We have a buyer for a camera drone: a film and inspection company that flies its own fleet and mends it in its own workshop. They want a quadcopter of the 800 mm class (motor to motor, diagonally) with arms and blades that fold for the van, and legs that retract so they stay out of the picture. Plan on 3,000 a year. They fly in dry weather, up to 40 °C.

It carries up to 1.5 kg of gimbal and camera. Their gimbals clamp onto two 12 mm round rails, 120 mm apart, need 100 mm of free rail and hang 300 mm below it. The gimbal takes battery voltage at up to 3 A, plus signals for tilt, pan and shutter, all through one plug. They already own the batteries: six cells, 22.2 V, 5.2 Ah, 46 x 150 x 53 mm, 780 g, with QS8 plugs. One pack should give 12 minutes of hover at about 500 W with half the payload on board. Ready to fly, with the pack but no camera, I want 3.5 kg.

Each arm has to take 8 N m of bending at its root, and each side of the landing gear 52 N upward in a hard landing. The legs should move in 3 s or less. Folded, with the blades on and the legs down, it has to fit a van shelf 1,000 mm long, 600 mm wide and 550 mm high. Unfolded arms must have no play. Batteries get changed without tools and blades in the field with one key. A broken arm or leg gets swapped on the bench with ordinary hand tools.

# The design

I start with weight, because everything hangs on it. My count of parts comes to about 4.0 kg with the pack, not the 3.5 kg asked for. I therefore size the lift for 5.5 kg with the full payload: 54 N, or 13.5 N a rotor. For control in gusts I want about twice that.

The rotors stand 598 mm apart in front, 630 mm behind and 512 mm fore and aft, which makes the diagonal 800 mm. A 450 mm propeller leaves 62 mm between front and rear discs. With half the payload each rotor lifts 11.7 N. The ideal power is then about 260 W for all four, and at roughly 50% overall efficiency 500 W. Twelve minutes take 100 Wh of the pack's 115 Wh. A 380 mm propeller would need 450/380 times the power, so 118 Wh, and the pack is empty first.

The motor drives its hub directly. At 370 rpm per volt it gives 0.026 N m per ampere. The speed controller holds it to 25 A, so 0.65 N m, where I estimate 27 N of thrust at 5,700 rpm. Four motors at the limit draw 100 A, and gimbal and electronics make it 104 A, within the 110 A of the battery plug.

**Folding without hanging the lift on a hinge**

Fixed arms leave the pods over 700 mm wide, so the arms must fold. If they folded downward, the hinge axis would lie across the lift, and a small hinge and its stop would carry every newton metre of it. I fold them on vertical axes instead. Each root is a moulded sleeve that fills the 30 mm deck between two frame plates to within 0.1 mm. The plates take the bending. The latch only has to keep the arm from swinging sideways.

Front arms swing 60° forward and rear arms 40° back. The rotor centres then lie 782 mm apart lengthwise. Left lengthwise, rigid propellers would add 450 mm and miss the shelf. The customer wants folding blades anyway, so each blade has its own hinge.

To remove play about the fold axis, a sprung steel pin with a 7° taper drops into the lower plate 17 mm from the fold axis. It wedges the arm against a frame spacer 50 mm out in front, or 65 mm out at the rear. I choose each rotor's direction so that its reaction presses the arm onto that stop. A straight pin would need clearance, and clearance is play.

The arm tube is 24 mm outside and 22 mm inside, which lets the 18 mm power plug of the finished loom pass through it. At full thrust the rear tube sees 27 N x 334 mm = 9 N m at the sleeve's mouth. With a section modulus of 399 mm³ that is 23 MPa.

Plates and tubes are phenolic laminate. It insulates under the boards and the battery socket, lets the radio through, and drills easily in the customer's workshop. Carbon-epoxy would be several times stiffer, and here I pay for not using it. At 7 GPa the rear rotor rises about 5 mm in loaded hover (FL³/3EI), and with some 0.4 kg at its end the arm swings at about 13 Hz. That is low enough to trouble the flight controller. It is the first thing to test, and carbon tubes of the same size are the way out.

**Legs that a servo can lift but need not hold in a landing**

The gimbal needs 300 mm under the rails, so the rail axes sit 364 mm above the ground. The legs lean out 26.5°. A landing pushes 52 N up at 173 mm outboard of the pivot, which is 9 N m. A servo of 2 N m peak, fixed straight to the leg, would be driven backwards.

So the servo turns a crank, and a link joins the crank to the leg. With the leg down, the crank lies 6° past dead centre on a stop. The landing puts 9 N m / 18.6 mm = 480 N into the link and presses the crank harder onto the stop, not into the gears. The link is 7075 aluminium, and each pin presses on 12 mm² of it: 40 MPa. The crank's shaft runs in both cheeks of the housing, which keeps that force off the servo's bearings.

Raising takes 113° of crank at 45° a second. The leg swings 66°, to 2° above level. With about 0.15 kg centred 0.3 m out, it asks for less than 0.45 N m against the servo's 0.7 N m rating.

One folded aluminium channel, 20 mm deep in the middle, carries both retracts. It takes the 9 N m between the legs at about 23 MPa, which would otherwise bend the 2 mm lower plate.

**Camera in front, battery behind**

The rails hang in rubber bushes and are stopped by cross bolts. The pack rides on a sliding tray under the tail. It balances only part of the gimbal. If that is centred on the free rail, 0.78 kg x 124 mm aft against 1.5 kg x 200 mm forward leaves the centre of mass some 37 mm ahead of the rotors' centre, with the rest taken as balanced. The front pair then carries about 57% of the weight, and the skids still reach well ahead of that point. A gimbal whose weight hangs further back, 110 mm forward, brings the 37 mm down to 12 mm.

The flight controller, its cover and their plate weigh 40 g and float on four hollow silicone balls of 0.25 N/mm. That gives 25 Hz, against about 57 Hz for the rotors in light hover. It does nothing against the arms' 13 Hz.

**Making it at 3,000 a year**

Four arms a machine make 12,000 pods and 24,000 sleeve halves, which pays for injection moulds in glass-filled nylon. Pods and sleeves part along the tube, so that two halves clamp it, and pegs key it against turning. Blades are moulded in the same nylon. Motor bases, bells and hubs are turned from 6061 aluminium, with the fits that must run true cut in one chucking. Plates are routed, tubes sawn and drilled in jigs, and the canopy is vacuum formed. Stators, magnets, bearings, servos, plugs and screws are bought.

Each arm is built complete, with its loom drawn through the tube. Landing gear, sockets and power board go onto the lower plate, then the arms drop over their spacers, and the upper plate closes the deck with the flight controller already on it.

**Against the brief**

The taller sleeves I call for below aren't in the model yet. They, the test of the hub screws' grip, the other tests named here and the buyer's answers hold up its release.

- Payload 1.5 kg: to be tested. By estimate there is 108 N of thrust against 54 N, and 54 N against 31 N at the front pair, but the 27 N a rotor must be confirmed on a test stand.
- 12 minutes at 500 W with half payload: to be tested. The rotors take 100 Wh, and a gimbal at its full 3 A takes 13 Wh more, which leaves almost nothing of the 115 Wh to land on. The buyer must first tell us what the gimbal draws on average. With the full 1.5 kg I expect nearer 10 minutes.
- 3.5 kg with pack: missed, at about 4.0 kg estimated. I see no cheap way to shed half a kilo, so the buyer must say whether 4.0 kg will do.
- Gimbal: met, with 12 mm rails at 120 mm, 127 mm of free rail and 358 mm beneath. One six-pin socket gives fused battery voltage at 3 A and the three signals.
- Customer's pack: met. The tray and its straps are sized to it, and the socket takes its QS8 plug.
- 8 N m at the arm root: to be tested. The tube sees 20 MPa at the sleeve's mouth, but its peg hole, the sleeve and the plates are unproven, and full thrust brings 10.5 N m to the fold axis, so the test has to go beyond that.
- 52 N a side: to be tested. There are 28 MPa in the leg tube and up to 37 MPa in the skid tube beside the T joint, since it stands on its two ends, with link and channel as above. The skid tube and the moulded leg holder and T joint are to be tested.
- Legs within 3 s: met, at 2.5 s by the servo's speed. Raised skids lie level with the rails, above the camera.
- Van shelf: met only without the canopy, at about 875 x 520 x 497 mm. The canopy pulls off by hand before folding, but it doesn't go back on over folded arms and has to be stowed separately. It fits on the same shelf under the machine: it is about 280 mm wide, and the legs leave over 400 mm between them.
- No play in the open arms: missed. The wedge removes it sideways, but the 0.1 mm between sleeve and plates lets a rear rotor move about 1 mm up and down until lift takes it up. The sleeves must be moulded slightly taller than the deck, so that the plates pinch them; how much, with the arm still folding and the pin still seating, has to be tested. Wear of the pin's hole in the laminate is to be tested.
- Battery without tools: met, with one thumb screw, one plug and two straps.
- Blades with one key: to be tested. One 2.5 mm key turns the four screws that free both blades. Liquid thread lock would have to be renewed at each change, and without it a blade can come loose. The screws therefore carry a dry nylon patch, and each new pair of blades brings four fresh ones. The patch's grip in a hot motor bell has to be tested.
- Leg on the bench: met, with one cross bolt at the holder.
- Arm on the bench: met with hand tools, but slowly. Nineteen screws come out before the upper plate lifts. That is the price of letting the plates carry the bending.
- Dry weather at 40 °C: the motors are open and unsealed, so dry weather only. Cooling of motor and speed controller at 40 °C is to be tested.

design.py (build123d, millimetres) builds the pieces and their assembly, and ends with product, the parts list, where each made piece names the folder of its shop programs. Its other words: bodies: what moves as one, the first standing still; joins: how the copies of a body hold; joints: a tree, each at 0 in the pose drawn; stops: copies that meet at the end of a range; loops: pins that close a linkage; springs: their two ends; cables: drawn only; order: each copy with the way it comes from, and how far; show: about six seconds of the product at work; yearly: how many are made in a year; spec: the ratings, loads, sizes and flows of such a product; drives: what moves each axis; tools: tool points with their payload; balances: it walks, flies, swims or balances. Part 1 of 3:

FILE: design.py
"""Camera quadcopter of the 800 mm class, with folding arms and blades and retracting legs. The nose points to -y."""

import functools
import math
from bisect import bisect
from itertools import accumulate

from build123d import *


# ---------------------------------------------------------------- layout
ARM_Z = 414  # arm axes above the floor
FRONT_ROTOR, REAR_ROTOR = (299, -256), (315, 256)  # left side
FRONT_SWEEP, REAR_SWEEP = -22, 50  # arms from the cross axis
FRONT_ARM, REAR_ARM = 290, 390  # fold axis to rotor
FRONT_FOLD, REAR_FOLD = -60, 40
ROTOR_ANGLES = (73, -66, -45, 44)  # front left, front right, rear left, rear right
ROTOR_HANDS = (-1, 1, 1, -1)  # 1 turns anticlockwise from above; each motor's reaction presses its arm on the open stop
PLATE_T, DECK = 2, 30  # frame plates and the room between them
LOWER_Z, UPPER_Z = ARM_Z - DECK / 2 - PLATE_T, ARM_Z + DECK / 2  # undersides
FLOOR_Z, ROOF_Z = LOWER_Z + PLATE_T, UPPER_Z + PLATE_T  # top faces
SEAM = 0.2  # each half of a split clamp stands this far off its middle
DRAFT, SHUT_DRAFT = 1, 3  # moulded walls; faces where steel shuts on steel
M3_CLEAR, TAP_CLEAR, TAP_PILOT, TAP_HEAD = 3.4, 3.1, 2.3, 5.8  # holes for M3 and for 2.9 mm tapping screws
RUBBER_FIT = 0.8  # by which a rubber piece is tight on its seat
PEG_D, PEG_HOLE, PEG_AT = 3.9, 4.1, 20  # pegs that key the tubes, from a tube's end

# ---------------------------------------------------------------- tubes: outside, wall
ARM_D, ARM_WALL = 24, 1
LEG_D, LEG_WALL, LEG_TUBE = 20, 1, 353
SKID_D, SKID_WALL, SKID_TUBE = 12, 1, 324
RAIL_D, RAIL_WALL, RAIL_TUBE = 12, 1, 200
MAST_D, MAST_WALL, MAST_TUBE = 5, 1, 46
LEAD_BUSH_BORE, LEAD_BUSH_L, LEAD_BUSH_IN = 8.5, 5, 12  # slit rubber bushes, put round the leads once their plugs have passed the arm tube

# ---------------------------------------------------------------- arm root, about the fold axis, x along the arm
POST_D = 6  # frame spacer, also the fold's pivot and its stops
SLEEVE_FROM, SLEEVE_TO, SLEEVE_HALF, SLEEVE_H = 13, 56, 15, DECK / 2 - 0.05
SLEEVE_RIB, SLEEVE_TAB = 2.4, 10
SLEEVE_LUG, SLEEVE_LUG_H = (28, 18.5), (4.5, 9.5)  # under the head, and round the thread
LOCK_X, LOCK_BOSS, LOCK_ROOM, FOLD_PLAY = -17, 14.5, 7.5, 0.15  # the play of pivot and lock pin in the sleeve
LOCK_HOLE, LOCK_D, LOCK_COLLAR, LOCK_COLLAR_H, LOCK_CONE = 8.2, 8, 9.9, 2, 2.3
# The pin's slow taper bears on one side of its hole. It sinks until the arm is wedged on its stop with no play left, and locks itself there.
LOCK_TAPER, LOCK_BITE, LOCK_RESERVE = 7, 1.2, 2.5  # half angle; length of the taper below the hole's edge, and above it
LOCK_OFFSET = (LOCK_HOLE - LOCK_D) / 2 + LOCK_RESERVE * math.tan(math.radians(LOCK_TAPER))
LOCK_TRAVEL, LOCK_SEAT = LOCK_BITE + LOCK_CONE + 0.4, LOCK_RESERVE + LOCK_COLLAR_H - LOCK_ROOM  # the spring's seat on the collar
LOCK_SPRING = dict(wire=0.8, outer=LOCK_COLLAR, active_coils=3.5, free_length=16.5, fitted_length=LOCK_ROOM - LOCK_SEAT)
STOP_X, TUBE_STOP_X = 50, 65  # spacers that stop the sleeve, and the rear tube

# ---------------------------------------------------------------- motor pod, about the rotor axis, x outward
POD_ROWS = [  # x, half width, below, above, fullness
    (-110, 15.5, 15.5, 15.5, 2), (-90, 15.5, 15.5, 15.5, 2), (-70, 16, 15.5, 15.5, 2), (-58, 19, 16, 17, 2.1),
    (-44, 26, 18, 20, 2.3), (-28, 33, 20, 23, 2.6), (-10, 35, 21, 23, 2.7), (5, 35, 21, 22, 2.7), (46, 34, 20, 21, 2.6)]
POD_NOSE, POD_WALL, POD_WELL = 36, 1.7, 57
POD_END, POD_TUBE_END = POD_ROWS[0][0], -65
POD_CRADLES = ((POD_END, -97), (-70, -68))
POD_EARS, POD_EAR_D, POD_EAR_H = [(-103, 17), (-103, -17)], 8.6, 10
POD_BOSSES = [(36, 0), (-37, 12), (-37, -12)]
POD_SCREWS = list(zip(POD_BOSSES + POD_EARS, (3.5, 3.5, 3.5, 5.5, 5.5), (11.5, 17, 17, 8.3, 8.3)))  # from below: place, depth of the head's seat, height of the pilot
POD_VENTS = [(x, 0) for x in (-59, -54, -49)]
LENS_AT, LENS_D, LENS_SEAT = (-8, 0), 20, -17.5
MOUNT_T, MOUNT_R = 2, 25  # motor plate
MOUNT_VENT_SPAN = 10  # its vents are shorter than the motor's: the spokes between them carry the rotor's tilting moment

# ---------------------------------------------------------------- motor 4213, from its mounting face
MOTOR_PCD, BASE_D, BASE_T = 25, 46, 4.5
VENT_R, VENT_W, VENT_SPAN = 17, 6, 26  # kidney slots: radius, width, half angle
LEAD_EXIT = 8  # the inboard slot is open to the rim, for the phase leads
SHAFT_D, BEARING_D, BEARING_W = 5, 11, 5  # bearing 685
BEARING_Z = (2.5, 15)
# Each bearing has one tight ring, so that no press force passes its balls: the upper one is pressed on the shaft (k5) and slides into the base (H7),
# the lower one is pressed into the base (N7) and the shaft's journal (g6) slides into it.
SHAFT_SEAT_D, JOURNAL_D, JOURNAL_TOP = SHAFT_D + 0.005, SHAFT_D - 0.01, BEARING_Z[1] - 1
UPPER_SEAT_D, LOWER_SEAT_D = BEARING_D + 0.01, BEARING_D - 0.014
STATOR_D, STATOR_BORE, STACK, STACK_Z, SLOTS = 42, 15, 13, 7.5, 12
AIR_GAP, POLES = 0.3, 14
CAN_D, CAN_BORE, CAN_Z, CAN_CHAMFER = 51, 48, (6, 24.5), 0.3
BELL_TOP, BELL_BOSS, BELL_BOSS_H = 30, 12, 5.5
BELL_VENT_D, BELL_VENT_R = 11, 15.5
SHAFT_Z, SHAFT_FLAT, GRUB_Z = (0.3, 35), 2, 32.7
SHIM_T = 0.3

# ---------------------------------------------------------------- propeller
HUB_D, HUB_T, CAP_D, CAP_T = 51, 3, 54, 5
HINGE_R, BUSH_D, BUSH_SEAT, CAP_SINK = 18, 7, 1, 2.5
ROOT_T, ROOT_R, ROOT_PLAY = 4.5, 10.5, 0.3  # the eye bears 690 N at the current limit, with 37 MPa at its hole
WASHER_BORE, WASHER_D, WASHER_T = 10.5, 15, 1.1  # a washer on each face of the root holds the blade's pitch and track
CORD, CORD_ROOM = 1.5, WASHER_T + ROOT_PLAY / 2  # an O-ring inside each washer gives the hinge a light friction
HUB_TOP = BELL_TOP + HUB_T
CAP_Z = HUB_TOP + ROOT_T + 2 * CORD_ROOM
BLADE_Z = (HUB_TOP + CAP_Z) / 2
BLADE_ROWS = [  # from the hinge: x, trailing edge, leading edge, pitch angle, thickness, share of aerofoil
    (0, -9, 9, 0, 4.2, 0), (10, -9, 9, 0, 4.2, 0), (21, -10, 9.5, 0, 4.2, 0), (34, -18, 13, 11, 4, 0.6), (48, -25, 15, 18, 3.8, 1),
    (62, -27, 15, 17, 3.5, 1), (90, -25, 15, 13, 3, 1), (130, -20, 13, 9.5, 2.4, 1), (170, -13, 10, 7.5, 1.8, 1),
    (198, -8, 7, 6.5, 1.4, 1), (204, -6, 6, 6.5, 1.2, 1), (207, -3, 3, 6.5, 1, 1)]
BLADE_EDGE = 0.8  # land at both edges
BLADE_SWING = 99  # each way, to the hub's spacer bushes

# ---------------------------------------------------------------- canopy and side pieces
CANOPY_BASE, CANOPY_RIM, CANOPY_WALL, CANOPY_TOP = 385, FLOOR_Z + 0.5, 1, 466
CANOPY_ROWS = [  # sections fan out at nose and tail: foot y, crown y, crown z, camber, dome half width, its drop, edge half width, its drop
    (-160, -225, 390, 6, 66, 15, 104, 24), (-157, -224, 407, 6, 66, 16, 103, 26), (-154, -222, 424, 6, 62, 18, 102, 29),
    (-151, -212, 438, 5, 54, 16, 102, 22), (-146, -190, 451, 6, 50, 20, 103, 24), (-135, -155, 461, 6, 52, 24, 104, 28),
    (-112, -115, CANOPY_TOP, 4, 58, 26, 104, 32), (-78, -78, CANOPY_TOP, 0, 64, 26, 104, 33), (-40, -40, CANOPY_TOP, 0, 68, 25, 116, 32),
    (0, 0, CANOPY_TOP, 0, 70, 25, 142, 32), (35, 35, CANOPY_TOP, 0, 70, 25, 146, 32), (75, 75, CANOPY_TOP, 0, 70, 25, 122, 41),
    (110, 115, 462, 1, 66, 22, 106, 43), (135, 155, 457, 1, 63, 18, 96, 41), (146, 177, 453, 1, 62, 15, 90, 38),
    (150, 187, 440, 1, 64, 12, 88, 32), (153, 191, 415, 1, 66, 10, 89, 25), (156, 193, 390, 1, 67, 7, 90, 19)]
CANOPY_TRIM = [(96, -240, 0), (96, -150, 200), (91, -58, 30), (140, 11, 6), (137, 32, 6), (99, 58, 10), (86, 140, 100), (70, 184, 26), (28, 184, 10), (15, 168, 16)]  # left half: x, y, radius
CANOPY_POSTS = [(x, y) for y in (-58, 58) for x in (15, -15)]
SIDE_LINE = [(94, -158), (94, -120), (90, -57), (138, 11)]  # outer face of the left piece
SIDE_Z, SIDE_WALL, SIDE_RAKE = (394, 431.5), 2.4, 22
SIDE_BOSSES = [(85, -128), (82, -76)]

# ---------------------------------------------------------------- landing gear, about the left leg's pivot, x outward
LEG_PIVOT, LEG_LEAN, SKID_Z = (76, 28, 358), 26.5, 11
LEG = (LEG_PIVOT[2] - SKID_Z) / math.cos(math.radians(LEG_LEAN))  # pivot to skid axis
HOUSING_T, HOUSING_GAP, HOUSING_TOP, HOUSING_X = 2, 30, LOWER_Z - LEG_PIVOT[2], (-42, 6)
HOUSING_SCREWS = [(x, y) for x in (-33, 1) for y in (-6, 6)]
BRIDGE_DEPTH = 20  # the housing runs from leg to leg, and so takes the bending of a landing
SERVO_AT = (-32, 14)  # axis of servo and crank
CRANK_R, LEVER_R, LEVER_ANGLE, OVER_CENTRE, CRANK_SWING = 15, 22.5, 60, 6, 113
LINK_T, LINK_W, CRANK_T, PIN_D, PIVOT_D, PIN_PLAY = 3, 8, 4, 4, 5, 0.04
CRANK_ENDS, CRANK_JOURNALS, CRANK_SQUARE, CRANK_STOP_AT = (7, 4.5), (10, 6), 6, 11.5  # radii of the arm; bores in the front and rear cheek
CRANK_HALF, CRANK_HUBS, CRANK_SOCKET, CRANK_DRIVE = HOUSING_GAP / 2 - 0.3, (13.6, 12), 4.7, 9  # it fills the housing; front and rear hub; depth of the front bore, length of the square
CRANK_SLOT = (-51, 4.9)  # the floor of the slot for the link: the way it faces, and its distance from the axis
SOCKET_D, SOCKET_FROM, SOCKET_TO, HOLDER_HUB = 26, 24, 60, 7
SOCKET_BORE, SOCKET_MOUTH, LEG_BOLT_HOLE = LEG_D + 0.12, LEG_D + 1.4, 3.1  # the bolt draws the socket onto the tube
FORK_IN, FORK_OUT = LINK_T / 2 + 0.3, LINK_T / 2 + 0.3 + CRANK_T
TEE_FOOT, TEE_TOP, TEE_H, TEE_HALF, TEE_UNDER = 30, 19, 45, 12.5, 8.6  # half lengths at skid and leg, height, half thickness, under the skid axis
TEE_WINDOWS = ((8.5, 13), (15.5, 35), (37.5, 42.5))  # between the rungs
TEE_SCREWS, TEE_SEAT, TEE_LEG_END = [(15.5, 33), (19, 17.5)], 3, LEG - SOCKET_FROM - LEG_TUBE
RING_D, RING_L, FOOT_D, FOOT_CONE = 2 * SKID_Z, 14, 17, 13

# ---------------------------------------------------------------- rails, battery, mast
RAIL_X, RAIL_Z, RAIL_TIP = 60, 364, -268
PAYLOAD = 1.5  # kg of gimbal and camera
HANGER_Y, HANGER_W, HANGER_D, HANGER_BORE, HANGER_PITCH = (-134, -86), 10, 22, 16, 18
RAIL_BOLTS = (HANGER_Y[0] + HANGER_W + 0.5, HANGER_Y[1] - HANGER_W - 0.5)  # cross bolts, longer than the hangers' bore, stop each rail both ways
PAYLOAD_SOCKET, PAYLOAD_THREAD = (0, -108), 12  # GX12, between the rails
PACK, PACK_Y = (46, 150, 53), 124  # six cells, 5.2 Ah, aft to balance the gimbal
TRAY_HALF, TRAY_Y, TRAY_DROP, TRAY_PLAY = 30, (50, 198), 4, 0.4
STRAP_W, STRAP_T, STRAP_Y = 20, 1.2, (PACK_Y - 52, PACK_Y + 52)
GUIDE_X, GUIDE_H, GUIDE_Y, GUIDE_FLARE = (27, 32.6), 8.6, (50, 150), (1.5, 8)  # both lips flare at both ends: by how much, over what length
GUIDE_SCREW_X, GUIDE_SCREWS = 35.5, (66, 134)
CATCH_Y, CATCH_W, CATCH_L, CATCH_BARB = sum(GUIDE_Y) / 2, 3.5, 33, 0.9  # a spring finger in each edge of the tray clicks into its guide
CATCH_RAMP = 1 / math.tan(math.radians(30))  # length of its ramps for each mm of their height
LATCH, MIDDLE_SPACER = (45, 160), (0, 110)  # the tray's captive thumb screw goes into a frame spacer
THUMB_L, THUMB_THREAD = 12, 4
MAST_Y, MAST_FOOT_H, MAST_SOCKET = 195, 20, 11
MAST_PIN, MAST_PIN_HOLE, MAST_PIN_AT, MAST_DOWEL = (1.5, 8), 1.55, 3, (0, -6.6)  # pins set the compass's heading: foot to plate, mast to foot, case to mast
GPS_D, GPS_Z, GPS_H, GPS_WALL = 48, 490, 7, 1.4  # disc, its seam, height above the seam

# ---------------------------------------------------------------- boards
BOARD_T, VOLTS, MOTOR_AMPS = 1.6, 22.2, 25  # each speed controller measures its current and holds its motor to this
ESC_OUTLINE = [(29, -12, 4), (29, 12, 4), (17, 27, 4), (-31.5, 27, 4), (-31.5, -27, 4), (17, -27, 4)]
ESC_TOP = -3.5  # parts hang downward, the back lies on the thermal pad
THERMAL_PAD = (11, 44, 3)  # the motor plate squeezes it to 2.5
ESC_HOLES = [(x, y) for x in (20, -20) for y in (17, -17)]
ESC_PHASES = [(15.3, -7.4), (17, 0), (15.3, 7.4)]
ESC_PLUS, ESC_MINUS, ESC_PLUG = (-26.5, 7), (-26.5, -7), (-27.5, 0)
BULLET_D, BULLET_X, TIE_X, TIE_W = 5, (-50, -32), -44, 2.5  # the phase plugs lie in the pod's neck, tied to a tongue of the motor plate
BULLET_Y, BULLET_Z = (-BULLET_D, 0, BULLET_D), (MOUNT_T + BULLET_D) / 2
POWER_OUTLINE, POWER_STAND = [(44.5, -44, 1), (44.5, -30, 3), (34, -30, 2), (34, 55, 3)], 10  # left half
POWER_HOLES = [(24, -24), (20, 50), (-24, -24), (-20, 50)]
POWER_IN = [(-5.5, -36), (5.5, -36)]  # plus, minus
POWER_OUT, XT60_PITCH, XT60_REACH = [(side * x, -36) for x in (18.5, 35.5) for side in (1, -1)], 7.2, 15  # an XT60 socket for each arm: between its pins, and from there to its mouth
POWER_SIGNALS, POWER_SERVOS, POWER_LINK = [(side * 28.5, y) for y in (4, 12) for side in (1, -1)], [(27, 26), (-27, 26)], (0, -24)
POWER_PAYLOAD = (0, 50)
PILOT_BOARD, PILOT_PITCH, PILOT_STAND, COVER_H = 60, 51, 4, 9
# Controller, cover and their plate, 40 g, float on four hollow balls of 0.25 N/mm: 25 Hz, half of the rotors' slowest speed in hover
DAMPER_D, DAMPER_H, DAMPER_WALL, DAMPER_NECK, DAMPER_AT = 12, 9, 0.5, 6, 24
PILOT_PLUGS = dict(satellite=0, receiver=12.5, light=-13)  # x along the rear edge
SOCKET_Y, POLE_X, RECEIVER_Y, LIGHT_Y = -70, 7, 142, 180
LOOM_HOLES, LOOM_HOLE = [(0, -84), (0, 86)], 16  # grommets in the upper plate; the plugs pass their 12 mm bore
SERVO_HOLES = [(38, -23), (-45, 82)]  # the same grommets in the lower plate

BOTTOM = (Align.CENTER, Align.CENTER, Align.MIN)
TOP = (Align.CENTER, Align.CENTER, Align.MAX)


def polar(radius, angle, start=(0, 0)):
    return start[0] + radius * math.cos(math.radians(angle)), start[1] + radius * math.sin(math.radians(angle))


def both_sides(points):
    return [(side * p[0], *p[1:]) for p in points for side in (1, -1)]


def heading(a, b):
    return math.degrees(math.atan2(b[1] - a[1], b[0] - a[0]))


# Fold axes, stops and lock holes of the left arms
FRONT_ROOT, REAR_ROOT = polar(-FRONT_ARM, FRONT_SWEEP, FRONT_ROTOR), polar(-REAR_ARM, REAR_SWEEP, REAR_ROTOR)
BESIDE_SLEEVE, BESIDE_TUBE = SLEEVE_HALF + POST_D / 2, (ARM_D + POST_D) / 2
REAR_STOP = polar(BESIDE_TUBE, REAR_SWEEP - 90, polar(TUBE_STOP_X, REAR_SWEEP, REAR_ROOT))
SPACERS = both_sides([
    FRONT_ROOT, REAR_ROOT,
    polar(BESIDE_SLEEVE, FRONT_SWEEP + 90, polar(STOP_X, FRONT_SWEEP, FRONT_ROOT)),
    REAR_STOP,
    polar(BESIDE_SLEEVE, FRONT_SWEEP + FRONT_FOLD - 90, polar(STOP_X, FRONT_SWEEP + FRONT_FOLD, FRONT_ROOT)),
    polar(BESIDE_SLEEVE, REAR_SWEEP + REAR_FOLD + 90, polar(STOP_X, REAR_SWEEP + REAR_FOLD, REAR_ROOT)),
    LATCH]) + [MIDDLE_SPACER]
LOWER_SCREWS = [at for at in SPACERS if at != LATCH]
LOCK_HOLES = both_sides([polar(math.copysign(LOCK_OFFSET, fold) * way, sweep + a + 90, polar(LOCK_X, sweep + a, root))
                         for root, sweep, fold in ((FRONT_ROOT, FRONT_SWEEP, FRONT_FOLD), (REAR_ROOT, REAR_SWEEP, REAR_FOLD)) for a, way in ((0, 1), (fold, -1))])

# Retract linkage with the leg down: the crank lies past dead centre, and on its stop
LEVER_PIN = polar(LEVER_R, LEVER_ANGLE)
CRANK_ANGLE = heading(SERVO_AT, LEVER_PIN) + OVER_CENTRE
CRANK_PIN = polar(CRANK_R, CRANK_ANGLE, SERVO_AT)
LINK_L, LINK_ANGLE = math.dist(CRANK_PIN, LEVER_PIN), heading(CRANK_PIN, LEVER_PIN)
CRANK_FLANK = CRANK_ANGLE - math.degrees(math.asin((CRANK_ENDS[0] - CRANK_ENDS[1]) / CRANK_R))
CRANK_STOP = polar(CRANK_STOP_AT, CRANK_FLANK, polar(CRANK_ENDS[0] + POST_D / 2, CRANK_FLANK + 90, SERVO_AT))

# Standard servo, 40 x 20, 25-tooth spline
SERVO_L, SERVO_W, SERVO_EARS, SERVO_EAR_T, SERVO_UP, SERVO_DOWN, SERVO_END = 40.4, 20, 54.5, 2.5, 10, 26.7, 10.1
SERVO_MID = SERVO_END - SERVO_L / 2
SERVO_EAR_HOLES = [(SERVO_MID + x, y) for x in (-24.75, 24.75) for y in (-5, 5)]
SPLINE_D, SPLINE_ROOT, SPLINE_TEETH, SPLINE_PLAY, SPLINE_Z, HORN_THREAD = 5.9, 5.3, 25, 0.02, (11.6, 15.4), 6.2
SERVO_SPACER = 10
SERVO_Y = -HOUSING_GAP / 2 - HOUSING_T - SERVO_SPACER - SERVO_EAR_T
CRANK_FACE = SERVO_Y + SPLINE_Z[0] + 0.5  # front end of the crank shaft


# ================================================================ shapes that several pieces use
def rounded_outline(corners):
    """A closed outline through (x, y, radius)."""
    with BuildSketch(mode=Mode.PRIVATE) as outline:
        with BuildLine():
            Polyline([c[:2] for c in corners], close=True)
        make_face()
        for x, y, radius in corners:
            if radius:
                fillet(outline.vertices().sort_by_distance((x, y, 0))[0], radius)
    face = outline.sketch.face()
    return face if face.normal_at().Z > 0 else -face


def symmetric(half):
    return half + [(-x, y, r) for x, y, r in half[::-1] if x]


def lever_outline(length, big, small):
    """Two circles on the x axis with their tangents."""
    lean = math.degrees(math.acos((big - small) / length))
    a, b, c, d = polar(big, -lean), polar(small, -lean, (length, 0)), polar(small, lean, (length, 0)), polar(big, lean)
    return Face(Wire([Edge.make_line(a, b), Edge.make_three_point_arc(b, (length + small, 0), c), Edge.make_line(c, d), Edge.make_three_point_arc(d, (-big, 0), a)]))


def half_section(profile):
    """The face of (radius, z) corners that a round piece is revolved from; a corner with a third number is reached by an arc of that radius."""
    with BuildSketch(Plane.XZ, mode=Mode.PRIVATE) as sketch:
        with BuildLine():
            for a, b in zip(profile, profile[1:] + profile[:1]):
                RadiusArc(a[:2], b[:2], b[2]) if len(b) > 2 else Line(a[:2], b)
        make_face()
    return sketch.sketch


def boss(at, d, z0, z1, draft=DRAFT):
    """A drafted round, d across at z0, that narrows toward z1; a negative draft widens it."""
    plane = Plane((*at, z0), x_dir=(1, 0, 0), z_dir=(0, 0, z1 - z0))
    if not draft:
        return Solid.make_cylinder(d / 2, abs(z1 - z0), plane)
    return Solid.make_cone(d / 2, d / 2 - abs(z1 - z0) * math.tan(math.radians(draft)), abs(z1 - z0), plane)


def pilot(at, z0, z1):
    """The cored hole that a tapping screw enters at z0."""
    return boss(at, TAP_PILOT + 0.1, z0, z1, 0.6)


def block(x0, x1, y0, y1, z0, z1, draft=DRAFT):
    """A drafted block that narrows from z0 toward z1."""
    lean = abs(z1 - z0) * math.tan(math.radians(draft))
    return Solid.make_loft([Wire.make_polygon([(x0 + e, y0 + e, z), (x1 - e, y0 + e, z), (x1 - e, y1 - e, z), (x0 + e, y1 - e, z)]) for z, e in ((z0, 0), (z1, lean))], ruled=True)


def rod(d, a, b):
    return Solid.make_cylinder(d / 2, math.dist(a, b), Plane(a, z_dir=Vector(b) - Vector(a)))


def resample(rows, count, steps):
    """Rows at even steps, on curves that pass through the given ones and never overshoot them."""
    rates = [[(v - u) / h for u, v in zip(a, b)] for a, b, h in zip(rows, rows[1:], steps)]
    slopes = [rates[0], *([2 * p * q / (p + q) if p * q > 0 else 0 for p, q in zip(a, b)] for a, b in zip(rates, rates[1:])), rates[-1]]
    out = []
    for i in range(count):
        s, k = i * sum(steps) / (count - 1), 0
        while k < len(steps) - 1 and s > steps[k]:
            s, k = s - steps[k], k + 1
        t, h = s / steps[k], steps[k]
        out.append([(1 + 2 * t) * (1 - t) ** 2 * a + t * (1 - t) ** 2 * h * p + t * t * (3 - 2 * t) * b + t * t * (t - 1) * h * q for a, b, p, q in zip(rows[k], rows[k + 1], slopes[k], slopes[k + 1])])
    return out


# ================================================================ canopy and side pieces
def canopy_section(row, wall):
    foot, crown_y, crown_z, camber, dome, dome_drop, edge, edge_drop = row
    up = Vector(0, crown_y - foot, crown_z - CANOPY_BASE)
    top = up.length
    half = [(0.3 * dome, top - camber / 5), (0.6 * dome, top - camber), (0.85 * dome, top - (camber + dome_drop) * 0.45), (dome, top - dome_drop),
            ((dome + edge) / 2, top - 0.4 * dome_drop - 0.6 * edge_drop), (edge - 3, top - edge_drop), (edge + 3, top - edge_drop - 4), (edge + 6, 0)]
    poles = [Vector(x, h) for x, h in [(-x, h) for x, h in half[::-1]] + [(0, top)] + half]
    inward = [(b - a).normalized().cross(Vector(0, 0, 1)) for a, b in zip(poles, poles[1:])]
    shifts = [Vector(1, 0), *((a + b) / (1 + a.dot(b)) for a, b in zip(inward, inward[1:])), Vector(-1, 0)]
    points = [Vector((p + s * wall).X, foot, CANOPY_BASE) + up.normalized() * (p + s * wall).Y for p, s in zip(poles, shifts)]
    arch = Edge.make_bspline(points, [0] * 3 + list(range(len(points) - 2)) + [len(points) - 3] * 3, 3)
    return Wire([arch, Edge.make_line(points[-1], points[0])])


@functools.cache
def canopy_hull(wall=0.0):
    """The canopy's shape before it is trimmed; with wall, its inside."""
    steps = [math.dist(a[1:3], b[1:3]) for a, b in zip(CANOPY_ROWS, CANOPY_ROWS[1:])]
    return Solid.make_loft([canopy_section(row, wall) for row in resample(CANOPY_ROWS, 36, steps)])


def canopy_trim():
    return rounded_outline(symmetric(CANOPY_TRIM))


def make_canopy():
    with BuildPart() as canopy:
        extrude(Pos(0, 0, CANOPY_RIM) * canopy_trim(), amount=CANOPY_TOP - CANOPY_BASE)
        add(canopy_hull(), mode=Mode.INTERSECT)
        add(canopy_hull(CANOPY_WALL), mode=Mode.SUBTRACT)
    return canopy.part


def side_strip(z):
    """The side piece's wall at one height: it thins away from the mould's parting, for draft."""
    lean = abs(UPPER_Z - z) * math.tan(math.radians(0.6))
    line = [Vector(p) for p in SIDE_LINE]
    inward = [Vector(0, 0, 1).cross(b - a).normalized() for a, b in zip(line, line[1:])]
    shifts = [inward[0], *((a + b) / (1 + a.dot(b)) for a, b in zip(inward, inward[1:])), inward[-1]]
    line[0] += Vector(0, 2 * lean)
    line[-1] += (line[-2] - line[-1]).normalized() * (SIDE_RAKE * max(UPPER_Z - z, 0) / (UPPER_Z - SIDE_Z[0]) + 2 * lean)
    faces = [[(*tuple(p + s * e)[:2], r) for p, s, r in zip(line, shifts, (0, 300, 20 + e, 0))] for e in (lean, SIDE_WALL - lean)]
    return Pos(0, 0, z) * rounded_outline(faces[0] + faces[1][::-1])


def make_left_side_piece():
    with BuildPart() as side:
        loft([side_strip(z) for z in (SIDE_Z[0], UPPER_Z, SIDE_Z[1])], ruled=True)
        for x, y in SIDE_BOSSES:  # they stand between the plates
            add(boss((x, y), 7, UPPER_Z, FLOOR_Z, 0.6))
            add(block(x, x + 7.8, y - 1.1, y + 1.1, UPPER_Z, FLOOR_Z, 0.6))
            add([pilot((x, y), z, ARM_Z) for z in (UPPER_Z, FLOOR_Z)], mode=Mode.SUBTRACT)
        extrude(Location((*REAR_STOP, UPPER_Z), (0, 0, heading(*SIDE_LINE[2:]) - 90)) * lever_outline(3, 5, 4.8), -SIDE_WALL, taper=DRAFT)  # an eye round a frame spacer
        add(boss(REAR_STOP, POST_D + 0.3, UPPER_Z, ARM_Z, 0), mode=Mode.SUBTRACT)
    return side.part


def make_right_side_piece():
    with BuildPart() as side:
        add(make_left_side_piece())
        mirror(about=Plane.YZ, mode=Mode.REPLACE)
    return side.part


def canopy_post_profile():
    """From the glued flange down to the bead that snaps through a grommet."""
    roof = CANOPY_TOP - CANOPY_WALL - ROOF_Z
    return [(0, roof), (7, roof), (7, roof - 1), (3.5, roof - 2.5), (3.5, 2), (2.5, 2), (2.5, -4), (2.7, -4.4), (2.7, -5.2), (1.8, -8), (0, -8)]


def make_canopy_post():
    with BuildPart() as post:
        revolve(half_section(canopy_post_profile()))
    return post.part


# ================================================================ motor pod
def pod_section(x, half, high, n, side, reach):
    """Half an oval across x, closed by a line that lies reach beyond the seam."""
    lean = math.tan(math.radians(2.5)) * high
    turns = [k * math.pi / 400 for k in range(401)]
    rise = [abs(math.sin(t)) ** (2 / n) if 0 < k < 400 else 0 for k, t in enumerate(turns)]
    fine = [Vector(x, (half - lean * r) * math.copysign(abs(math.cos(t)) ** (2 / n), math.cos(t)), side * (SEAM - reach + (high + reach) * r)) for t, r in zip(turns, rise)]
    run = [0, *accumulate((b - a).length for a, b in zip(fine, fine[1:]))]
    spots = [(bisect(run, s := run[-1] * k / 12) - 1, s) for k in range(1, 12)]
    points = [fine[0], *(fine[i] + (fine[i + 1] - fine[i]) * ((s - run[i]) / (run[i + 1] - run[i])) for i, s in spots), fine[-1]]
    ways = [Vector(0, -lean, way * side * high).normalized() * (run[-1] / 12) for way in (1, -1)]
    return Wire([Edge.make_spline(points, ways, parameters=list(range(13)), scale=False), Edge.make_line(points[-1], points[0])])


@functools.cache
def pod_body(side, wall=0.0):
    """The upper (1) or lower (-1) half of a pod; with wall, the room inside it."""
    rows = [(x, half, above if side > 0 else below, n) for x, half, below, above, n in POD_ROWS]
    near = [(rows[max(k - 1, 0)], rows[min(k + 1, len(rows) - 1)]) for k in range(len(rows))]
    rows = [(r[0], *(r[i] - wall * math.hypot(1, (b[i] - a[i]) / (b[0] - a[0])) for i in (1, 2)), r[3]) for r, (a, b) in zip(rows, near)]
    tip, half, high, n = rows.pop()
    rows[0] = (POD_END - wall, *rows[0][1:])
    rows += [(tip - wall - (POD_NOSE - wall) * (1 - math.sqrt(1 - f * f)), half * f, high * f, n) for f in (1, 0.99, 0.97, 0.93, 0.87, 0.8, 0.7, 0.6, 0.5, 0.4, 0.3, 0.2, 0.12)]
    steps = [math.dist(a[:2], b[:2]) for a, b in zip(rows, rows[1:])]
    return Solid.make_loft([pod_section(*row, side, wall / 4) for row in resample(rows, 24, steps)])


def pod_mouth(side):
    """What the drafted end face of the collar cuts away."""
    return block(POD_END - 10, POD_END, -30, 30, 0, side * 30, -SHUT_DRAFT)


def pod_fittings(side):
    """Cradles for the tube, its peg, and the bosses that grip the motor plate."""
    cradles = [block(x0 - 2 * (x0 == POD_END), x1, -20, 20, side * SEAM, side * 20, -DRAFT) for x0, x1 in POD_CRADLES]
    pad = boss((POD_TUBE_END - PEG_AT, 0), 6, side * (ARM_D / 2 + 0.2), side * 20, -DRAFT)
    bosses = [boss(at, 6 if side > 0 else 8.4, side * MOUNT_T / 2, side * 30, -DRAFT) for at in POD_BOSSES]
    if side < 0:
        bosses += [boss(at, 4, ESC_TOP - BOARD_T, -30, -DRAFT) for at in ESC_HOLES] + [boss(LENS_AT, LENS_D + 5, LENS_SEAT, -30, -DRAFT)]
    return [*cradles, pad, *bosses]


def pod_openings(side):
    """The motor's well above; screw wells, vents and the window of the light below."""
    if side > 0:
        return [boss((0, 0), POD_WELL, 6, 30, -SHUT_DRAFT)]
    wells = [boss(at, TAP_HEAD, -seat, -30, -0.6) for at, seat, _ in POD_SCREWS]
    vents = [block(x - 1, x + 1, y - 5, y + 5, -11, -30, -SHUT_DRAFT) for x, y in POD_VENTS]
    return [*wells, *vents, boss(LENS_AT, LENS_D, LENS_SEAT + 1, -30, -DRAFT)]


def pod_half(side):
    room = pod_body(side, POD_WALL).cut(*pod_fittings(side))
    with BuildPart() as half:
        add(pod_body(side))
        add([boss(at, POD_EAR_D, side * SEAM, side * POD_EAR_H) for at in POD_EARS])
        add(room, mode=Mode.SUBTRACT)
        add([rod(ARM_D, (POD_END - 5, 0, 0), (POD_TUBE_END, 0, 0)), pod_mouth(side)], mode=Mode.SUBTRACT)
        add(boss((POD_TUBE_END - PEG_AT, 0), PEG_D, side * (ARM_D / 2 + 1), side * (ARM_D / 2 - 1.5)))
        add(pod_openings(side), mode=Mode.SUBTRACT)
        if side > 0:
            add([pilot(at, 0, depth) for at, _, depth in POD_SCREWS], mode=Mode.SUBTRACT)
        else:
            add([boss(at, TAP_CLEAR, 0, -seat, 0) for at, seat, _ in POD_SCREWS], mode=Mode.SUBTRACT)
            add([boss(at, 2, ESC_TOP - BOARD_T, ESC_TOP, 2) for at in ESC_HOLES])
    return half.part


def make_pod_top():
    return pod_half(1)


def make_pod_bottom():
    return pod_half(-1)


def make_lens():
    with BuildPart() as lens:
        revolve(half_section([(0, -5.6), (2, -5.6), (9.5, -4, -22), (9.7, 0), (12, 0), (11.95, 1.3), (8.4, 1.3), (8.2, -3), (2, -4.2, 20), (0, -4.2)]))
    return lens.part


def motor_vents(span=VENT_SPAN):
    with BuildSketch(mode=Mode.PRIVATE) as vents:
        for k in range(4):
            SlotArc(Edge.make_three_point_arc(*(polar(VENT_R, 90 * k + a) for a in (-span, 0, span))), VENT_W)
    return vents.sketch


MOTOR_SCREWS = [polar(MOTOR_PCD / 2, 45 + 90 * k) for k in range(4)]


def make_motor_plate():
    with BuildPart() as plate:
        with BuildSketch():
            for at in POD_BOSSES:
                add(Rot(0, 0, heading((0, 0), at)) * lever_outline(math.hypot(*at), MOUNT_R, 4))
            RectangleRounded(TIE_W - TIE_X, 3 * BULLET_D, 1, align=(Align.MAX, Align.CENTER))
            add(motor_vents(MOUNT_VENT_SPAN), mode=Mode.SUBTRACT)
            Circle(3, mode=Mode.SUBTRACT)
            with Locations(POD_BOSSES + MOTOR_SCREWS):
                Circle(M3_CLEAR / 2, mode=Mode.SUBTRACT)
        extrude(amount=MOUNT_T)
    return plate.part


# ================================================================ propeller blade
def blade_stations():
    half = BLADE_ROWS[0][2]
    eye = [(-half * math.cos(math.radians(a)), -half * math.sin(math.radians(a)), half * math.sin(math.radians(a)), *BLADE_ROWS[0][3:]) for a in (15, 35, 60)]
    rows = eye + BLADE_ROWS
    steps = [math.dist(a[:2], b[:2]) ** 0.5 for a, b in zip(rows, rows[1:])]
    return resample(rows, 34, steps)


def blade_section(x, trail, lead, pitch, thick, foil, hand):
    """Thickness is laid upright on the pitched chord, so that both faces draw from the mould."""
    along = [(1 - math.cos(math.pi * k / 10)) / 2 for k in range(11)]
    swell = [(thick - BLADE_EDGE) * (foil * 2.6 * s ** 0.5 * (1 - s) + (1 - foil) * (4 * s * (1 - s)) ** 0.5) for s in along]
    chord = [Vector(x, hand * (y := lead + (trail - lead) * s), y * math.tan(math.radians(pitch))) for s in along]
    under = 0.5 - 0.42 * foil
    back = [p + Vector(0, 0, BLADE_EDGE / 2 + (1 - under) * t) for p, t in zip(chord, swell)]
    face = [p - Vector(0, 0, BLADE_EDGE / 2 + under * t) for p, t in zip(chord, swell)]
    curve = lambda points: Edge.make_spline(points, parameters=list(range(len(points))))
    return Wire([curve(back), Edge.make_line(back[-1], face[-1]), curve(face[::-1]), Edge.make_line(face[0], back[0])])


def blade(hand):
    with BuildPart() as part:
        add(Solid.make_loft([blade_section(*row, hand) for row in blade_stations()]))
        Cylinder(ROOT_R, ROOT_T)
        Hole((BUSH_D + 0.1) / 2)
    return part.part


def make_anticlockwise_blade():
    return blade(1)


def make_clockwise_blade():
    return blade(-1)


# ================================================================ motor
def motor_base_outside():
    top = BEARING_Z[1] + BEARING_W
    return [(BASE_D / 2 - 0.5, 0), (BASE_D / 2, 0.5), (BASE_D / 2, BASE_T - 0.5), (BASE_D / 2 - 0.5, BASE_T), (9, BASE_T), (9, STACK_Z),
            (STATOR_BORE / 2 - 0.02, STACK_Z), (STATOR_BORE / 2 - 0.02, top - 0.5), (STATOR_BORE / 2 - 0.52, top)]


def motor_base_bore():
    """Two bearing seats, with a shoulder for the outer rings between them."""
    upper, lower, top = UPPER_SEAT_D / 2, LOWER_SEAT_D / 2, BEARING_Z[1] + BEARING_W
    return [(upper + 0.3, top), (upper, top - 0.3), (upper, BEARING_Z[1]), (4.75, BEARING_Z[1]), (4.75, BEARING_Z[0] + BEARING_W), (lower, BEARING_Z[0] + BEARING_W), (lower, 0.3), (lower + 0.3, 0)]


def make_motor_base():
    with BuildPart() as base:
        revolve(half_section(motor_base_outside() + motor_base_bore()))
        extrude(motor_vents(), amount=BASE_T, mode=Mode.SUBTRACT)
        add(block(-BASE_D, -VENT_R, -LEAD_EXIT / 2, LEAD_EXIT / 2, 0, BASE_T, 0), mode=Mode.SUBTRACT)
        with Locations(MOTOR_SCREWS):
            Hole(1.5)
    return base.part


BELL_UNDER, BELL_BORE = BEARING_Z[1] + BEARING_W, SHAFT_D - 0.02  # pressed on the shaft
BELL_TOP_SIDE = [(CAN_D / 2, CAN_Z[1]), (CAN_D / 2, BELL_TOP - 3), (CAN_D / 2 - 3, BELL_TOP), (BELL_BOSS / 2 - 0.02, BELL_TOP),
                 (BELL_BOSS / 2 - 0.02, BELL_TOP + BELL_BOSS_H - 0.5), (BELL_BOSS / 2 - 0.52, BELL_TOP + BELL_BOSS_H)]
BELL_HUB = [(3.35, BELL_UNDER), (3.35, BELL_UNDER + 0.7), (6, CAN_Z[1] - 2.5), (6, CAN_Z[1])]  # it bears on the inner ring only
BELL_SPIGOT = [(CAN_BORE / 2 - 0.02, CAN_Z[1]), (CAN_BORE / 2 - 0.02, CAN_Z[1] - 2.2), (CAN_BORE / 2 - 0.32, CAN_Z[1] - 2.5)]
BELL_RECESS = CAN_BORE / 2 - 1.5
HUB_SCREWS = [polar(HINGE_R, 90 * k) for k in range(4)]
BELL_VENTS = [polar(BELL_VENT_R, 45 + 90 * k) for k in range(4)]


def make_motor_bell():
    with BuildPart() as bell:
        revolve(half_section([(BELL_BORE / 2, BELL_UNDER), *BELL_HUB, (BELL_RECESS, CAN_Z[1]), (BELL_RECESS, CAN_Z[1] - 2.5), *BELL_SPIGOT[::-1], *BELL_TOP_SIDE, (BELL_BORE / 2, BELL_TOP + BELL_BOSS_H)]))
        with Locations(BELL_VENTS):
            Hole(BELL_VENT_D / 2)
        with Locations(HUB_SCREWS):
            Hole(1.5)
        add(rod(3, (0, 0, GRUB_Z), (BELL_BOSS, 0, GRUB_Z)), mode=Mode.SUBTRACT)
    return bell.part


def make_motor_can():
    with BuildPart() as can:
        with BuildSketch(Plane.XY.offset(CAN_Z[0])):
            Circle(CAN_D / 2)
            Circle(CAN_BORE / 2, mode=Mode.SUBTRACT)
        extrude(amount=CAN_Z[1] - CAN_Z[0])
        chamfer(can.edges().filter_by(GeomType.CIRCLE), CAN_CHAMFER)
    return can.part


CLIP_GROOVE = (4.8, BEARING_Z[0] - SHIM_T - 0.7, BEARING_Z[0] - SHIM_T)  # DIN 471 5 x 0.6: diameter, from, to


def motor_shaft_profile():
    (z0, z1), (groove, g0, g1), journal, seat, edge = SHAFT_Z, CLIP_GROOVE, JOURNAL_D / 2, SHAFT_SEAT_D / 2, SHAFT_D / 2 - 0.3
    return [(0, z0), (edge, z0), (journal, z0 + 0.3), (journal, g0), (groove / 2, g0), (groove / 2, g1), (journal, g1), (journal, JOURNAL_TOP), (seat, JOURNAL_TOP), (seat, z1 - 0.3), (edge, z1), (0, z1)]


def make_motor_shaft():
    with BuildPart() as shaft:
        revolve(half_section(motor_shaft_profile()))
        add(block(SHAFT_FLAT, SHAFT_D, -3, 3, BELL_TOP, SHAFT_Z[1] + 1, 0), mode=Mode.SUBTRACT)
    return shaft.part


TOOTH_W, TOOTH_SHOE, YOKE_R, COIL_T = 3, 1.3, 10, 1.3


def make_stator_core():
    with BuildPart() as core:
        with BuildSketch(Plane.XY.offset(STACK_Z)):
            Circle(STATOR_D / 2)
            Circle(STATOR_D / 2 - TOOTH_SHOE, mode=Mode.SUBTRACT)
            with PolarLocations(STATOR_D / 2, SLOTS, 180 / SLOTS):
                Rectangle(4, 2, mode=Mode.SUBTRACT)
            with PolarLocations((YOKE_R + STATOR_D / 2 - TOOTH_SHOE) / 2, SLOTS):
                Rectangle(STATOR_D / 2 - YOKE_R, TOOTH_W)
            Circle(YOKE_R)
            Circle(STATOR_BORE / 2, mode=Mode.SUBTRACT)
        extrude(amount=STACK)
    return core.part


def make_stator_windings():
    with BuildPart() as coil:
        with BuildSketch(Plane.YZ.offset(YOKE_R + 1)):
            with Locations((0, STACK_Z + STACK / 2)):
                RectangleRounded(TOOTH_W + 2 * COIL_T, STACK + 4, 2)
                Rectangle(TOOTH_W, STACK, mode=Mode.SUBTRACT)
        extrude(amount=STATOR_D / 2 - TOOTH_SHOE - YOKE_R - 1.3)
    with BuildPart() as windings:
        with PolarLocations(0, SLOTS):
            add(coil.part)
        revolve(half_section([(12, STACK_Z - 1.7), (13.5, STACK_Z - 1.7), (13.5, STACK_Z - 0.5), (12, STACK_Z - 0.5)]))  # links between the coils
    return windings.part


def make_magnets():
    inside, outside = STATOR_D / 2 + AIR_GAP, CAN_BORE / 2 - 0.03
    with BuildPart() as magnets:
        with BuildSketch(Plane.XY.offset(STACK_Z - 0.5)):
            Circle(outside)
            Circle(inside, mode=Mode.SUBTRACT)
            with PolarLocations(inside, POLES):
                Rectangle(2 * (outside - inside - 0.4), 2.2, mode=Mode.SUBTRACT)  # the gaps of the cage that spaces them
        extrude(amount=STACK + 1)
    return magnets.part


# ================================================================ propeller hub
HUB_PROFILE = [(BELL_BOSS / 2 + 0.3, 0), (HUB_D / 2 - 0.5, 0), (HUB_D / 2, 0.5), (HUB_D / 2, HUB_T - 0.5), (HUB_D / 2 - 0.5, HUB_T), (BELL_BOSS / 2, HUB_T), (BELL_BOSS / 2, 0.3)]
CAP_OUTSIDE = [(CAP_D / 2 - 0.3, 0), (CAP_D / 2, 0.3), (CAP_D / 2, 1.5), (CAP_D / 2 - 5, CAP_T, -6)]
CAP_RECESS = (22, 3.8)  # diameter, depth
CAP_POCKET_D, CAP_POCKETS = 10, [polar(17, 45 + 90 * k) for k in range(4)]  # they lighten it between the bushes
CAP_WELL, HUB_HOLE = 6.2, 3.2


def make_hub():
    with BuildPart() as hub:
        revolve(half_section(HUB_PROFILE))
        with Locations([(*at, HUB_T) for at in HUB_SCREWS]):
            CounterBoreHole(HUB_HOLE / 2, BUSH_D / 2, BUSH_SEAT)
        with Locations(BELL_VENTS):
            Hole(BELL_VENT_D / 2)
    return hub.part


def make_hub_cap():
    d, depth = CAP_RECESS
    with BuildPart() as cap:
        revolve(half_section([(0, depth), (d / 2, depth), (d / 2, 0), *CAP_OUTSIDE, (0, CAP_T)]))
        with Locations([(*at, CAP_T) for at in HUB_SCREWS]):
            CounterBoreHole(HUB_HOLE / 2, CAP_WELL / 2, CAP_SINK)
        with Locations(HUB_SCREWS):
            Cylinder(BUSH_D / 2, BUSH_SEAT, align=BOTTOM, mode=Mode.SUBTRACT)
        with Locations(CAP_POCKETS):
            Cylinder(CAP_POCKET_D / 2, depth, align=BOTTOM, mode=Mode.SUBTRACT)
    return cap.part


BUSH_L = CAP_Z - HUB_TOP + 2 * BUSH_SEAT
BUSH_PROFILE = [(HUB_HOLE / 2, 0), (BUSH_D / 2 - 0.22, 0), (BUSH_D / 2 - 0.02, 0.3), (BUSH_D / 2 - 0.02, BUSH_L - 0.3), (BUSH_D / 2 - 0.22, BUSH_L), (HUB_HOLE / 2, BUSH_L)]


def make_hub_bush():
    with BuildPart() as bush:  # two carry the blades, two stop them
        revolve(half_section(BUSH_PROFILE))
    return bush.part


# ================================================================ tubes
def tube_holes(kind):
    """Length, and the cross holes as (height, direction, diameter)."""
    if kind == "skid":
        return SKID_TUBE, [(SKID_TUBE / 2, (1, 0, 0), PEG_HOLE)]
    if kind == "rail":
        return RAIL_TUBE, [(RAIL_TIP + RAIL_TUBE - y, (1, 0, 0), LEG_BOLT_HOLE) for y in RAIL_BOLTS]
    if kind == "mast":
        return MAST_TUBE, [(z, (1, 0, 0), MAST_PIN_HOLE) for z in (MAST_PIN_AT, MAST_TUBE - MAST_PIN_AT)]
    if kind == "leg":
        return LEG_TUBE, [(PEG_AT, (1, 0, 0), PEG_HOLE), (LEG_TUBE - PEG_AT, (0, 1, 0), LEG_BOLT_HOLE)]
    length = {"front": FRONT_ARM, "rear": REAR_ARM}[kind] + POD_TUBE_END - SLEEVE_FROM
    return length, [(z, (1, 0, 0), PEG_HOLE) for z in (PEG_AT, length - PEG_AT)]


def tube(d, wall, length, holes=()):
    with BuildPart() as part:
        with BuildSketch():
            Circle(d / 2)
            Circle(d / 2 - wall, mode=Mode.SUBTRACT)
        extrude(amount=length)
        for z, way, hole in holes:
            add(rod(hole, (-d * way[0], -d * way[1], z), (d * way[0], d * way[1], z)), mode=Mode.SUBTRACT)
    return part.part


def make_front_arm_tube():
    return tube(ARM_D, ARM_WALL, *tube_holes("front"))


def make_rear_arm_tube():
    return tube(ARM_D, ARM_WALL, *tube_holes("rear"))


def make_leg_tube():
    return tube(LEG_D, LEG_WALL, *tube_holes("leg"))


def make_skid_tube():
    return tube(SKID_D, SKID_WALL, *tube_holes("skid"))


def make_gimbal_rail():
    return tube(RAIL_D, RAIL_WALL, *tube_holes("rail"))


def make_mast():
    return tube(MAST_D, MAST_WALL, *tube_holes("mast"))


# ================================================================ arm root
def sleeve_envelope():
    tail = LOCK_BOSS / 2 + 1
    half = [(LOCK_X - tail, tail, 5), (0, SLEEVE_TAB, 0), (SLEEVE_FROM - 3, SLEEVE_HALF, 0), (SLEEVE_TO, SLEEVE_HALF, 1)]
    return extrude(Pos(0, 0, SEAM) * rounded_outline([(x, -y, r) for x, y, r in half] + half[::-1]), SLEEVE_H - SEAM, taper=SHUT_DRAFT, mode=Mode.PRIVATE)


def make_root_sleeve():
    """Two of these, face to face, clamp the tube and shut in the lock pin. The wires leave between the pivot tabs."""
    (x, y), roof, inside = SLEEVE_LUG, ARM_D / 2 + 0.3, SLEEVE_HALF - SLEEVE_RIB
    with BuildPart() as sleeve:
        add(sleeve_envelope())
        add([block(-40, SLEEVE_FROM, -20, 20, 0, roof), block(SLEEVE_FROM + SLEEVE_RIB, SLEEVE_TO - SLEEVE_RIB - 0.6, -inside, inside, 0, roof)], mode=Mode.SUBTRACT)
        add([boss((LOCK_X, 0), LOCK_BOSS, roof, SEAM), boss((0, 0), POST_D + 4.6, roof, roof - 4)])
        for side, high in zip((1, -1), SLEEVE_LUG_H):
            extrude(Pos(x, side * y, SEAM) * Rot(0, 0, -90 * side) * lever_outline(1.3, 3.6, 3.5), high - SEAM, taper=DRAFT)
            add(block(x - 3.3, x + 3.3, *sorted((side * 13.5, side * y)), SEAM, high))
        add(rod(ARM_D, (SLEEVE_FROM - 1, 0, 0), (SLEEVE_TO + 1, 0, 0)), mode=Mode.SUBTRACT)
        add(boss((SLEEVE_FROM + PEG_AT, 0), PEG_D, roof, ARM_D / 2 - 1.5))
        add([boss((LOCK_X, 0), LOCK_COLLAR + 0.7, 0, LOCK_ROOM), boss((LOCK_X, 0), LOCK_D + FOLD_PLAY, 0, DECK, 0), boss((0, 0), POST_D + FOLD_PLAY, 0, DECK, 0),
             boss((x, y), TAP_CLEAR, 0, SLEEVE_LUG_H[0], 0), pilot((x, -y), 0, SLEEVE_LUG_H[1])], mode=Mode.SUBTRACT)
    return sleeve.part

def lock_pin_profile():
    """A finger presses its tip flush with the lower plate; the cone then lies at the hole's upper edge, and lifts the pin as the arm is turned."""
    r, top, low = LOCK_D / 2, DECK / 2 - LOCK_TRAVEL, -DECK / 2 - LOCK_BITE
    small, under = r - (LOCK_BITE + LOCK_RESERVE) * math.tan(math.radians(LOCK_TAPER)), LOCK_SEAT - LOCK_COLLAR_H
    collar = [(r, under), (LOCK_COLLAR / 2, under), (LOCK_COLLAR / 2, LOCK_SEAT), (r, LOCK_SEAT)]
    return [(0, low - LOCK_CONE), (small - LOCK_CONE, low - LOCK_CONE), (small, low), (r, LOCK_RESERVE - DECK / 2), *collar, (r, top - 0.4), (r - 0.4, top), (0, top)]


def make_lock_pin():
    with BuildPart() as pin:
        revolve(half_section(lock_pin_profile()))
    return pin.part


def make_lock_spring():
    return tube(LOCK_SPRING["outer"], LOCK_SPRING["wire"], LOCK_SPRING["fitted_length"])


# ================================================================ frame plates
WING_EDGE = [(90.5, -120, 0), (86.6, -56, 20), (125, -1.5, 6), (111, 18, 10), (88, 46, 30)]
HANGER_SCREWS = [(RAIL_X + x, y) for y in HANGER_Y for x in (-HANGER_PITCH / 2, HANGER_PITCH / 2)]
PILOT_SCREWS = [(x * PILOT_PITCH / 2, y * PILOT_PITCH / 2) for x in (1, -1) for y in (1, -1)]
DAMPERS = [(DAMPER_AT, 0), (-DAMPER_AT, 0), (0, DAMPER_AT), (0, -DAMPER_AT)]
GEAR_SCREWS = both_sides([(LEG_PIVOT[0] + x, LEG_PIVOT[1] + y) for x, y in HOUSING_SCREWS])
SOCKET_SCREWS, SOCKET_BODY = [(x, SOCKET_Y) for x in (18.5, -18.5)], (28, 13.5)  # QS8 panel socket


def lower_plate_plan():
    """Outline, windows and holes by size."""
    outline = symmetric([(0, -225, 150), (48, -216, 120), (90.5, -192, 8), *WING_EDGE, (78, 110, 200), (54, 190, 16)])
    windows = [symmetric([(16, 128, 6), (16, 158, 6)]), symmetric([(22, 58, 6), (22, 96, 6)]), symmetric([(12, -28, 6), (12, 28, 6)]),
               symmetric([(SOCKET_BODY[0] / 2 + 0.3, SOCKET_Y + y * (SOCKET_BODY[1] / 2 + 0.3), 1.6) for y in (-1, 1)]), symmetric([(9, -190, 6), (9, -160, 6)])]
    windows += [[(side * x, y, 4) for x, y in corners] for side in (1, -1) for corners in (((58, 54), (76, 54), (67, 112), (58, 112)), ((19, 168), (50, 168), (46, 183), (19, 183)))]
    holes = {M3_CLEAR: SPACERS + POWER_HOLES + SOCKET_SCREWS + GEAR_SCREWS,
             TAP_CLEAR: both_sides(SIDE_BOSSES + HANGER_SCREWS + [(GUIDE_SCREW_X, y) for y in GUIDE_SCREWS]), LOCK_HOLE: LOCK_HOLES,
             PAYLOAD_THREAD + 0.2: [PAYLOAD_SOCKET], LOOM_HOLE: SERVO_HOLES}
    return outline, windows, holes


def upper_plate_plan():
    outline = symmetric([(30, -207, 30), (76, -174, 20), (90, -153, 10), *WING_EDGE[1:], (74, 110, 200), (50, 178, 20), (12, 207, 10)])
    windows = [symmetric([(9, -190, 6), (9, -104, 6)]), symmetric([(15, -15, 6), (15, 15, 6)])]
    windows += [[(side * x, y, 6) for x, y in corners] for side in (1, -1) for corners in (((28, -120), (54, -120), (64, -104), (64, -84), (28, -84)), ((24, -72), (44, -72), (44, -38), (24, -38)), ((30, 42), (73, 42), (60, 110), (48, 146), (30, 146)))]
    return outline, windows, {MAST_PIN_HOLE: [(MAST_DOWEL[0], MAST_Y + MAST_DOWEL[1])], M3_CLEAR: SPACERS + [(0, MAST_Y)], TAP_CLEAR: both_sides(SIDE_BOSSES), DAMPER_NECK: DAMPERS,
                              7: GEAR_SCREWS, 8: CANOPY_POSTS, LOOM_HOLE: LOOM_HOLES}  # a key reaches the gear's screws through it


def damping_plate_plan():
    return board_corners(PILOT_BOARD + 2, PILOT_BOARD + 2), [board_corners(34, 34, 6)], {M3_CLEAR: PILOT_SCREWS, DAMPER_NECK: DAMPERS}


def battery_tray_plan():
    """Its ears stop on the guides' ends. The thumb screw's hole is tapped, which keeps the screw captive."""
    (front, rear), ear, edge, inner = TRAY_Y, GUIDE_Y[1], TRAY_HALF, TRAY_HALF - CATCH_W
    barb, tip, root, slot = TRAY_PLAY + CATCH_BARB, CATCH_Y - 5, CATCH_Y + CATCH_L, 3.4
    finger = [(edge, tip - slot - 3, 1), (edge - 1.5, tip - slot, 1), (inner - slot, tip - slot, 1.6), (inner - slot, root, 1.6), (inner, root, 1.6), (inner, tip, 0.5), (edge - 1.2, tip, 0.5),
              (edge + barb, CATCH_Y - 0.6, 0), (edge + barb, CATCH_Y + 0.6, 0), (edge, CATCH_Y + 0.6 + CATCH_RAMP * barb, 1.6)]
    relief = [(edge, ear - 7, 1), (edge - 2, ear - 4, 1.6), (edge - 2, ear, 1.6)]
    outline = symmetric([(edge, front, 4), *finger, *relief, (LATCH[0] + 7, ear, 3), (LATCH[0] + 7, LATCH[1] + 9, 6), (PACK[0] / 2 + 3, rear, 8)])
    slots = [[(side * (PACK[0] / 2 + x), at + y * (STRAP_W / 2 + 1.6), 1.6) for x, y in ((-1.4, -1), (2, -1), (2, 1), (-1.4, 1))] for at in STRAP_Y for side in (1, -1)]
    return outline, slots + [symmetric([(14, a, 6), (14, b, 6)]) for a, b in ((59, 97), (105, 143), (151, 189))], {3: [LATCH]}


def routed_plate(outline, windows, holes, thickness=PLATE_T):
    with BuildPart() as plate:
        with BuildSketch():
            add(rounded_outline(outline))
            add([rounded_outline(w) for w in windows], mode=Mode.SUBTRACT)
            for d, places in holes.items():
                with Locations(places):
                    Circle(d / 2, mode=Mode.SUBTRACT)
        extrude(amount=thickness)
    return plate.part


def make_lower_plate():
    return routed_plate(*lower_plate_plan())


def make_upper_plate():
    return routed_plate(*upper_plate_plan())


def make_battery_tray():
    return routed_plate(*battery_tray_plan())


def make_damping_plate():
    return routed_plate(*damping_plate_plan())


def guide_groove():
    """What lies inboard of the guide's wall, less its two lips; and the notch for the tray's catch."""
    x0, x1, (y0, y1), (flare, run) = GUIDE_X[0], TRAY_HALF + TRAY_PLAY, GUIDE_Y, GUIDE_FLARE

    def section(y, wider):
        top, under = TRAY_PLAY - TRAY_DROP + wider, -TRAY_DROP - PLATE_T - wider
        edge = [(x0 - 5, 5), (x1, 5), (x1, top + 1.8), (x0, top + 1.7), (x0, top + 0.1), (x1, top), (x1, under), (x0, under - 0.04), (x0, -GUIDE_H - 5), (x0 - 5, -GUIDE_H - 5)]
        return Wire.make_polygon([(x, y, z) for x, z in edge])

    groove = Solid.make_loft([section(*row) for row in ((y0 - 5, flare), (y0, flare), (y0 + run, 0), (y1 - run, 0), (y1, flare), (y1 + 5, flare))], ruled=True)
    notch = [Wire.make_polygon([(x, CATCH_Y + u * half, z) for u, z in ((-1, -TRAY_DROP - PLATE_T), (1, -TRAY_DROP - PLATE_T), (1, TRAY_PLAY - TRAY_DROP), (-1, TRAY_PLAY - TRAY_DROP))])
             for x, half in ((x1, 0.7 + CATCH_RAMP * CATCH_BARB), (x1 + CATCH_BARB + 0.1, 0.7 - CATCH_RAMP * 0.1))]
    return groove.fuse(Solid.make_loft(notch, ruled=True))


def make_tray_guide():
    with BuildPart() as guide:
        add(block(GUIDE_X[0] - 1, GUIDE_X[1], *GUIDE_Y, 0, -GUIDE_H))
        for y in GUIDE_SCREWS:
            add([boss((GUIDE_SCREW_X, y), 6.4, 0, -GUIDE_H), block(GUIDE_X[1] - 1, GUIDE_SCREW_X, y - 2, y + 2, 0, -GUIDE_H)])
            add(pilot((GUIDE_SCREW_X, y), 0, -GUIDE_H), mode=Mode.SUBTRACT)
        add(guide_groove(), mode=Mode.SUBTRACT)
    return guide.part


# ================================================================ gimbal rails
HANGER_TOP = LOWER_Z - RAIL_Z


def hanger_pilots():
    return [rod(TAP_PILOT, (x, HANGER_TOP, 0), (x, HANGER_TOP - 9, 0)) for x in (HANGER_PITCH / 2, -HANGER_PITCH / 2)]
